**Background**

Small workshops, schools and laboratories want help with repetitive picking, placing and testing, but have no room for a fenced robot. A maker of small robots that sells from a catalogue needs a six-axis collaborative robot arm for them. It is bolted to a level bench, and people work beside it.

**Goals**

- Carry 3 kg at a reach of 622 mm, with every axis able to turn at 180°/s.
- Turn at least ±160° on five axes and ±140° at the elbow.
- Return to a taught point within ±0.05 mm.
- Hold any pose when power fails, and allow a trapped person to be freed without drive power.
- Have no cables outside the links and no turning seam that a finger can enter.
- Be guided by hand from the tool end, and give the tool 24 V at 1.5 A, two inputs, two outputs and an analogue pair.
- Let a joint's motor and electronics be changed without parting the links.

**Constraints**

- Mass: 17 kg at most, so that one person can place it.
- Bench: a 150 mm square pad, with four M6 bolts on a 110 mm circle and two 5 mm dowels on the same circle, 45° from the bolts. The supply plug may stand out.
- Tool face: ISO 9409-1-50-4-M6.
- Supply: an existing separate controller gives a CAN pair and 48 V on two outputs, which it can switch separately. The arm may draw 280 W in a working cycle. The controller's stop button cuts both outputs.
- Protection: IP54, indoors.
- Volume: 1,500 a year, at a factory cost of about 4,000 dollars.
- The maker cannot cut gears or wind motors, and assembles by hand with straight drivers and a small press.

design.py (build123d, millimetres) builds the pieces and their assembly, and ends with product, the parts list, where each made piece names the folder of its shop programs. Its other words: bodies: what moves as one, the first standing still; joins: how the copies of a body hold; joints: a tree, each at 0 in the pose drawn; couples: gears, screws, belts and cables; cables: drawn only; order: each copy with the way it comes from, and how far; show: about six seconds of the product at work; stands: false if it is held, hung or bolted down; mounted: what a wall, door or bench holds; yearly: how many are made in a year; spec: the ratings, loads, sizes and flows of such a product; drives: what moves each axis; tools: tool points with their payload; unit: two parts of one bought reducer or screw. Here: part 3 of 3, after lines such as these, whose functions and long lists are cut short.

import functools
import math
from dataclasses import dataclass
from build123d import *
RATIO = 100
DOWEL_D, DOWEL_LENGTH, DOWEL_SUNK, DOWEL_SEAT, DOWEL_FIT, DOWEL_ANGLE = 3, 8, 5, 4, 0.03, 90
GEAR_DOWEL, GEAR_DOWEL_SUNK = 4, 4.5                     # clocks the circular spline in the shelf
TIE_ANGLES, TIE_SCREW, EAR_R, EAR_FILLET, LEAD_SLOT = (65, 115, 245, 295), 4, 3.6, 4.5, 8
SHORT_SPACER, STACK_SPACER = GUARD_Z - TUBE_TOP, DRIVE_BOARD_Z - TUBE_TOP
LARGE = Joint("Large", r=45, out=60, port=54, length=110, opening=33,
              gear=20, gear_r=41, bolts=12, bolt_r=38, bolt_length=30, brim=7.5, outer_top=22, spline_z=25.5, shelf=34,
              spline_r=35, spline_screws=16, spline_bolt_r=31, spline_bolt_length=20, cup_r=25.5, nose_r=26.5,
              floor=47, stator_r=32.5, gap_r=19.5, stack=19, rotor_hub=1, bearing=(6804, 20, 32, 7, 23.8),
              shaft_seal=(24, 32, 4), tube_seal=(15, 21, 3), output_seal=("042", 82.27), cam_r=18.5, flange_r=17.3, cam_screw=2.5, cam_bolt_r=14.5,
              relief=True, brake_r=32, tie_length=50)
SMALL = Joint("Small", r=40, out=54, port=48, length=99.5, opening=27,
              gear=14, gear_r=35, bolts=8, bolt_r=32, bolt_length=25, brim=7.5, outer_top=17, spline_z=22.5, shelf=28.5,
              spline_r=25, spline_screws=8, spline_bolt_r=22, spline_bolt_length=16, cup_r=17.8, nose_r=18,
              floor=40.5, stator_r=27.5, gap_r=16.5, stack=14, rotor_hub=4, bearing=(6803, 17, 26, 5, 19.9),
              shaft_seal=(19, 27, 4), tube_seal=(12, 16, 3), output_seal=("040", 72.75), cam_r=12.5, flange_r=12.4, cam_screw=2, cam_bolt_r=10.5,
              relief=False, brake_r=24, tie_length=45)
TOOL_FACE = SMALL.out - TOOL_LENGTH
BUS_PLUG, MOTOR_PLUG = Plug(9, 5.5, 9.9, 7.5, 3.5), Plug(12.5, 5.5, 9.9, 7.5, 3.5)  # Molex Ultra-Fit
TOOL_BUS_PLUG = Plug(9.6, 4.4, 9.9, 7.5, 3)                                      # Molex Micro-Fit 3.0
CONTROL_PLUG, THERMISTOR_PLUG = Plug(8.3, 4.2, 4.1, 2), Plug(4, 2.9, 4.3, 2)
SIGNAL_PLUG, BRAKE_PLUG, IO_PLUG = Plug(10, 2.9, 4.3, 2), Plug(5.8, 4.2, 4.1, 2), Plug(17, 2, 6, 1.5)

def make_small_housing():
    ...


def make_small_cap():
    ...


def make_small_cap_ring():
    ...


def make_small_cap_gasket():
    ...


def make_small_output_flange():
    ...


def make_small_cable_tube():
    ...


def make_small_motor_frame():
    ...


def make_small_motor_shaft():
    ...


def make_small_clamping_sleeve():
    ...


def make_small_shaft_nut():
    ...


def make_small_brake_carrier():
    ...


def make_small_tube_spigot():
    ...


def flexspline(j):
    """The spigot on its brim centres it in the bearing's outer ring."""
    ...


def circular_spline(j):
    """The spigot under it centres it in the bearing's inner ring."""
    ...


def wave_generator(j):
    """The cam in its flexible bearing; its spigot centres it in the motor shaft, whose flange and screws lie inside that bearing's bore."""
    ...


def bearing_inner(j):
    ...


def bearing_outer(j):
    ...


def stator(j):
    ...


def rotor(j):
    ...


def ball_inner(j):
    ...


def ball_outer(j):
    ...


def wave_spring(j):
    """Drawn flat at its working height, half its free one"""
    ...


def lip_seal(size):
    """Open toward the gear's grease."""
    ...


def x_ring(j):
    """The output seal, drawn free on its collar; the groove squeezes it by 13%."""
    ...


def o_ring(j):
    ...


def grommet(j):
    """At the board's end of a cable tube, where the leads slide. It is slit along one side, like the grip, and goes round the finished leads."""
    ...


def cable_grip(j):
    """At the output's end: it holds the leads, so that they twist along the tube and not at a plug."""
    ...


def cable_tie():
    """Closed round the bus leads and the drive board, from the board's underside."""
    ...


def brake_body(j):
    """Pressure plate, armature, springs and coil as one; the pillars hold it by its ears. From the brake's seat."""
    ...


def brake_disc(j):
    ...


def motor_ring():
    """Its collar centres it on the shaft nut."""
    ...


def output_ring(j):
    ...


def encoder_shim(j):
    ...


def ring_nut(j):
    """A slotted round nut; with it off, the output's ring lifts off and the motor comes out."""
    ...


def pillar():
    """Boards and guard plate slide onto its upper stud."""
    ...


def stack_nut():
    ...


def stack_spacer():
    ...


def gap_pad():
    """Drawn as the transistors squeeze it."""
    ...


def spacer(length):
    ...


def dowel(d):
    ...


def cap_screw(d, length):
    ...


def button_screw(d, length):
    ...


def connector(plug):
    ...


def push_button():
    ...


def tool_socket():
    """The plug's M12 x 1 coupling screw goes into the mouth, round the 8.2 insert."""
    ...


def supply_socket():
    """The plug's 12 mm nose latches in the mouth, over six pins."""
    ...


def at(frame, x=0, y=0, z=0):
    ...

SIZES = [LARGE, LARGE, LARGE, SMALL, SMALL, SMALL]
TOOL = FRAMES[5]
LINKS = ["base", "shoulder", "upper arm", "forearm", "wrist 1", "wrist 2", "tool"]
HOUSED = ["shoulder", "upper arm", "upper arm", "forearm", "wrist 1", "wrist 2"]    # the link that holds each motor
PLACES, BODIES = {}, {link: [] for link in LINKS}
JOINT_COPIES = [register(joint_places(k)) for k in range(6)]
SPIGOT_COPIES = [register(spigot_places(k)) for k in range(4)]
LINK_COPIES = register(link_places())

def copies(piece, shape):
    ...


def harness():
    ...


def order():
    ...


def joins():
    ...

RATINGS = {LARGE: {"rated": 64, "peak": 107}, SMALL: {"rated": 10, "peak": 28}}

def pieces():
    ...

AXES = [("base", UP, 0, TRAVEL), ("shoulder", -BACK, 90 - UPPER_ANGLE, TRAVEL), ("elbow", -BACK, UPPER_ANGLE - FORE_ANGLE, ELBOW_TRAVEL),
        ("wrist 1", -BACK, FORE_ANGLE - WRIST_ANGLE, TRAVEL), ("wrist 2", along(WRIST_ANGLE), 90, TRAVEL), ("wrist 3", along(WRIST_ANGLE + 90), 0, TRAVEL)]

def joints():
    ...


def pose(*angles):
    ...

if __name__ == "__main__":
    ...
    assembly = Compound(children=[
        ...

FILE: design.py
        *copies("Large flexspline", flexspline(LARGE)),  # Large flexspline
        *copies("Large circular spline", circular_spline(LARGE)),  # Large circular spline
        *copies("Large wave generator", wave_generator(LARGE)),  # Large wave generator
        *copies("Large output bearing inner", bearing_inner(LARGE)),  # Large output bearing inner
        *copies("Large output bearing outer", bearing_outer(LARGE)),  # Large output bearing outer
        *copies("Large stator", stator(LARGE)),  # Large stator
        *copies("Large rotor", rotor(LARGE)),  # Large rotor
        *copies("Large ball bearing inner", ball_inner(LARGE)),  # Large ball bearing inner
        *copies("Large ball bearing outer", ball_outer(LARGE)),  # Large ball bearing outer
        *copies("Large wave spring", wave_spring(LARGE)),  # Large wave spring
        *copies("Large shaft seal", lip_seal(LARGE.shaft_seal)),  # Large shaft seal
        *copies("Large tube seal", lip_seal(LARGE.tube_seal)),  # Large tube seal
        *copies("Large output seal", x_ring(LARGE)),  # Large output seal
        *copies("Large frame seal", o_ring(LARGE)),  # Large frame seal
        *copies("Large grommet", grommet(LARGE)),  # Large grommet
        *copies("Large cable grip", cable_grip(LARGE)),  # Large cable grip
        *copies("Large brake", brake_body(LARGE)),  # Large brake
        *copies("Large brake disc", brake_disc(LARGE)),  # Large brake disc
        *copies("Large encoder shim", encoder_shim(LARGE)),  # Large encoder shim
        *copies("Large output encoder ring", output_ring(LARGE)),  # Large output encoder ring
        *copies("Large ring nut", ring_nut(LARGE)),  # Large ring nut
        *copies("Large cam screw", cap_screw(LARGE.cam_screw, 8)),  # Large cam screw
        *copies("Large output screw", cap_screw(3, LARGE.bolt_length)),  # Large output screw
        *copies("Large spline screw", cap_screw(3, LARGE.spline_bolt_length)),  # Large spline screw
        *copies("Large tie screw", cap_screw(TIE_SCREW, LARGE.tie_length)),  # Large tie screw
        *copies("Small housing", make_small_housing()),  # Small housing
        *copies("Small cap", make_small_cap()),  # Small cap
        *copies("Small cap ring", make_small_cap_ring()),  # Small cap ring
        *copies("Small cap gasket", make_small_cap_gasket()),  # Small cap gasket
        *copies("Small output flange", make_small_output_flange()),  # Small output flange
        *copies("Small cable tube", make_small_cable_tube()),  # Small cable tube
        *copies("Small motor frame", make_small_motor_frame()),  # Small motor frame
        *copies("Small motor shaft", make_small_motor_shaft()),  # Small motor shaft
        *copies("Small clamping sleeve", make_small_clamping_sleeve()),  # Small clamping sleeve
        *copies("Small shaft nut", make_small_shaft_nut()),  # Small shaft nut
        *copies("Small brake carrier", make_small_brake_carrier()),  # Small brake carrier
        *copies("Small tube spigot", make_small_tube_spigot()),  # Small tube spigot
        *copies("Small flexspline", flexspline(SMALL)),  # Small flexspline
        *copies("Small circular spline", circular_spline(SMALL)),  # Small circular spline
        *copies("Small wave generator", wave_generator(SMALL)),  # Small wave generator
        *copies("Small output bearing inner", bearing_inner(SMALL)),  # Small output bearing inner
        *copies("Small output bearing outer", bearing_outer(SMALL)),  # Small output bearing outer
        *copies("Small stator", stator(SMALL)),  # Small stator
        *copies("Small rotor", rotor(SMALL)),  # Small rotor
        *copies("Small ball bearing inner", ball_inner(SMALL)),  # Small ball bearing inner
        *copies("Small ball bearing outer", ball_outer(SMALL)),  # Small ball bearing outer
        *copies("Small wave spring", wave_spring(SMALL)),  # Small wave spring
        *copies("Small shaft seal", lip_seal(SMALL.shaft_seal)),  # Small shaft seal
        *copies("Small tube seal", lip_seal(SMALL.tube_seal)),  # Small tube seal
        *copies("Small output seal", x_ring(SMALL)),  # Small output seal
        *copies("Small frame seal", o_ring(SMALL)),  # Small frame seal
        *copies("Small grommet", grommet(SMALL)),  # Small grommet
        *copies("Small cable grip", cable_grip(SMALL)),  # Small cable grip
        *copies("Small brake", brake_body(SMALL)),  # Small brake
        *copies("Small brake disc", brake_disc(SMALL)),  # Small brake disc
        *copies("Small encoder shim", encoder_shim(SMALL)),  # Small encoder shim
        *copies("Small output encoder ring", output_ring(SMALL)),  # Small output encoder ring
        *copies("Small ring nut", ring_nut(SMALL)),  # Small ring nut
        *copies("Small cam screw", cap_screw(SMALL.cam_screw, 8)),  # Small cam screw
        *copies("Small output screw", cap_screw(3, SMALL.bolt_length)),  # Small output screw
        *copies("Small spline screw", cap_screw(3, SMALL.spline_bolt_length)),  # Small spline screw
        *copies("Small tie screw", cap_screw(TIE_SCREW, SMALL.tie_length)),  # Small tie screw
        *copies("Motor encoder ring", motor_ring()),  # Motor encoder ring
        *copies("Pillar", pillar()),  # Pillar
        *copies("Short spacer", spacer(SHORT_SPACER)),  # Short spacer
        *copies("Stack spacer", stack_spacer()),  # Stack spacer
        *copies("Gap pad", gap_pad()),  # Gap pad
        *copies("Cable tie", cable_tie()),  # Cable tie
        *copies("Dowel", dowel(DOWEL_D)),  # Dowel
        *copies("Gear dowel", dowel(GEAR_DOWEL)),  # Gear dowel
        *copies("Bus connector", connector(BUS_PLUG)),  # Bus connector
        *copies("Tool bus connector", connector(TOOL_BUS_PLUG)),  # Tool bus connector
        *copies("Control connector", connector(CONTROL_PLUG)),  # Control connector
        *copies("Motor connector", connector(MOTOR_PLUG)),  # Motor connector
        *copies("Thermistor connector", connector(THERMISTOR_PLUG)),  # Thermistor connector
        *copies("Brake connector", connector(BRAKE_PLUG)),  # Brake connector
        *copies("Signal connector", connector(SIGNAL_PLUG)),  # Signal connector
        *copies("Tool connector", connector(IO_PLUG)),  # Tool connector
        *copies("Guiding button", push_button()),  # Guiding button
        *copies("Tool socket", tool_socket()),  # Tool socket
        *copies("Supply socket", supply_socket()),  # Supply socket
        *copies("Cap screw", button_screw(3, 10)),  # Cap screw
        *copies("Stack nut", stack_nut()),  # Stack nut
        *copies("Spigot screw", cap_screw(3, 30)),  # Spigot screw
        *copies("Plate screw", button_screw(3, 6)),  # Plate screw
        *copies("Earth screw", button_screw(4, 6)),  # Earth screw
        *copies("Tool screw", cap_screw(3, 30)),  # Tool screw
        *copies("Board screw", cap_screw(2.5, 8)),  # Board screw
    ])

product = {
    "name": "Six-axis collaborative arm, 3 kg",
    "yearly": 1500,
    "pieces": pieces(),
    "bodies": BODIES,
    "joins": joins(),
    "joints": joints(),
    # The circular spline is fixed in the housing; at J1 and J2 the housing is what moves
    "couples": [{"follows": f"{name} rotor", "drive": name, "ratio": RATIO if HOUSED[k] == LINKS[k + 1] else -RATIO, "unit": True,
                 "between": JOINT_COPIES[k]["wave generator"] + JOINT_COPIES[k]["flexspline"]} for k, (name, *_) in enumerate(AXES)],
    "drives": [{"joint": name, "by": JOINT_COPIES[k]["stator"] + JOINT_COPIES[k]["rotor"], **RATINGS[SIZES[k]], "speed": 180, "brake": True}
               for k, (name, *_) in enumerate(AXES)],
    "tools": [{"on": "Tool flange-1", "at": at(TOOL, z=TOOL_FACE), "payload_kg": 3}],
    # Two rails come from the controller's 48 V, 42 A supply through the supply socket, and chain from drive board to drive board, then to the tool board.
    # Drive rail, 48 V, 13 A (620 W), by the contactor: red and black bus leads of 1.5 mm2. It feeds only the bridges and the tool. The shoulder takes 6 A at its rating
    #   and 11 A at its peak, both at full speed; the controller keeps the sum of all axes within the rail. A cycle with the tool at 1 m/s draws 280 W at most.
    # Control rail, 48 V, 1 A, by the two contacts of the safety relay: two cores of the blue quad, with the black lead as return. It feeds brakes, gates and logic,
    #   and no board joins it to the drive rail. The quad's other two cores are the CANopen pair, which has a 54 V TVS array at each of the boards' control sockets.
    # The black lead thus carries 14 A at the peak and 7 A in a cycle. The drive boards' power plugs bear 14 A without pause at a rise of 30 K, so up to 75 C in the joint.
    #   The last section, of 0.75 mm2, ends in the tool board's 8.5 A plug, and carries 1.7 A at most.
    # On each drive board: the bridge feeds its motor (three phase leads of 0.75 mm2, 13 A peak), with a current trip and thermistors at the transistors and in the winding
    #   (white pair); a switch, which is read back, pulls the brake at 48 V and holds it at half of that, 1.5 W (two thin leads);
    #   12 V, 0.3 A feeds the gates; from it 5 V feeds, by the flat cable, the readers of the motor's and the output's encoder, and 3.3 V the controller.
    # On the tool board: 24 V, 1.5 A, two inputs, two outputs and the analogue pair go to the tool socket; the guiding button and its light have their own lead.
    # The stop button is on the controller's box and opens both rails. Without the control rail the gates are dead and the brakes close by their springs,
    #   whatever a processor, a brake's switch or a generating motor does.
    # To free a person, the box's release key closes the control rail alone: one brake at a time is opened while the bridges have no power.
    # The rails' fuses are in the controller. So is the braking resistor, on the arm's side of the contactor, which holds the drive rail under 51 V.
    #   The drive boards bear 100 V behind their 87 V clamps, and the tool board has a fuse and a lower clamp of its own.
    # The foot is earthed by the socket's shell and by its earth screw.
    "cables": harness(),
    "order": order(),
    "show": [{"move": pose(-20, 60, -30, 20, 0, 0), "seconds": 1.2},
             {"move": pose(-20, 75, -20, -5, 0, 0), "seconds": 0.6},
             {"move": pose(-20, 55, -40, 35, 0, -90), "seconds": 0.7},
             {"move": pose(70, 45, -50, 30, 60, 0), "seconds": 1.2},
             {"move": pose(110, 75, -20, -5, 0, 100), "seconds": 1.1},
             {"move": pose(0, 0, 0, 0, 0, 0), "seconds": 1.4}],
    "stands": False,
    "mounted": ["Foot-1"],
    "spec": {"grams": 15000, "volts": 48, "watts": 280, "ip": 54, "mates": [["Foot-1", "PCD 110"], ["Tool flange-1", "PCD 50"]]},
}
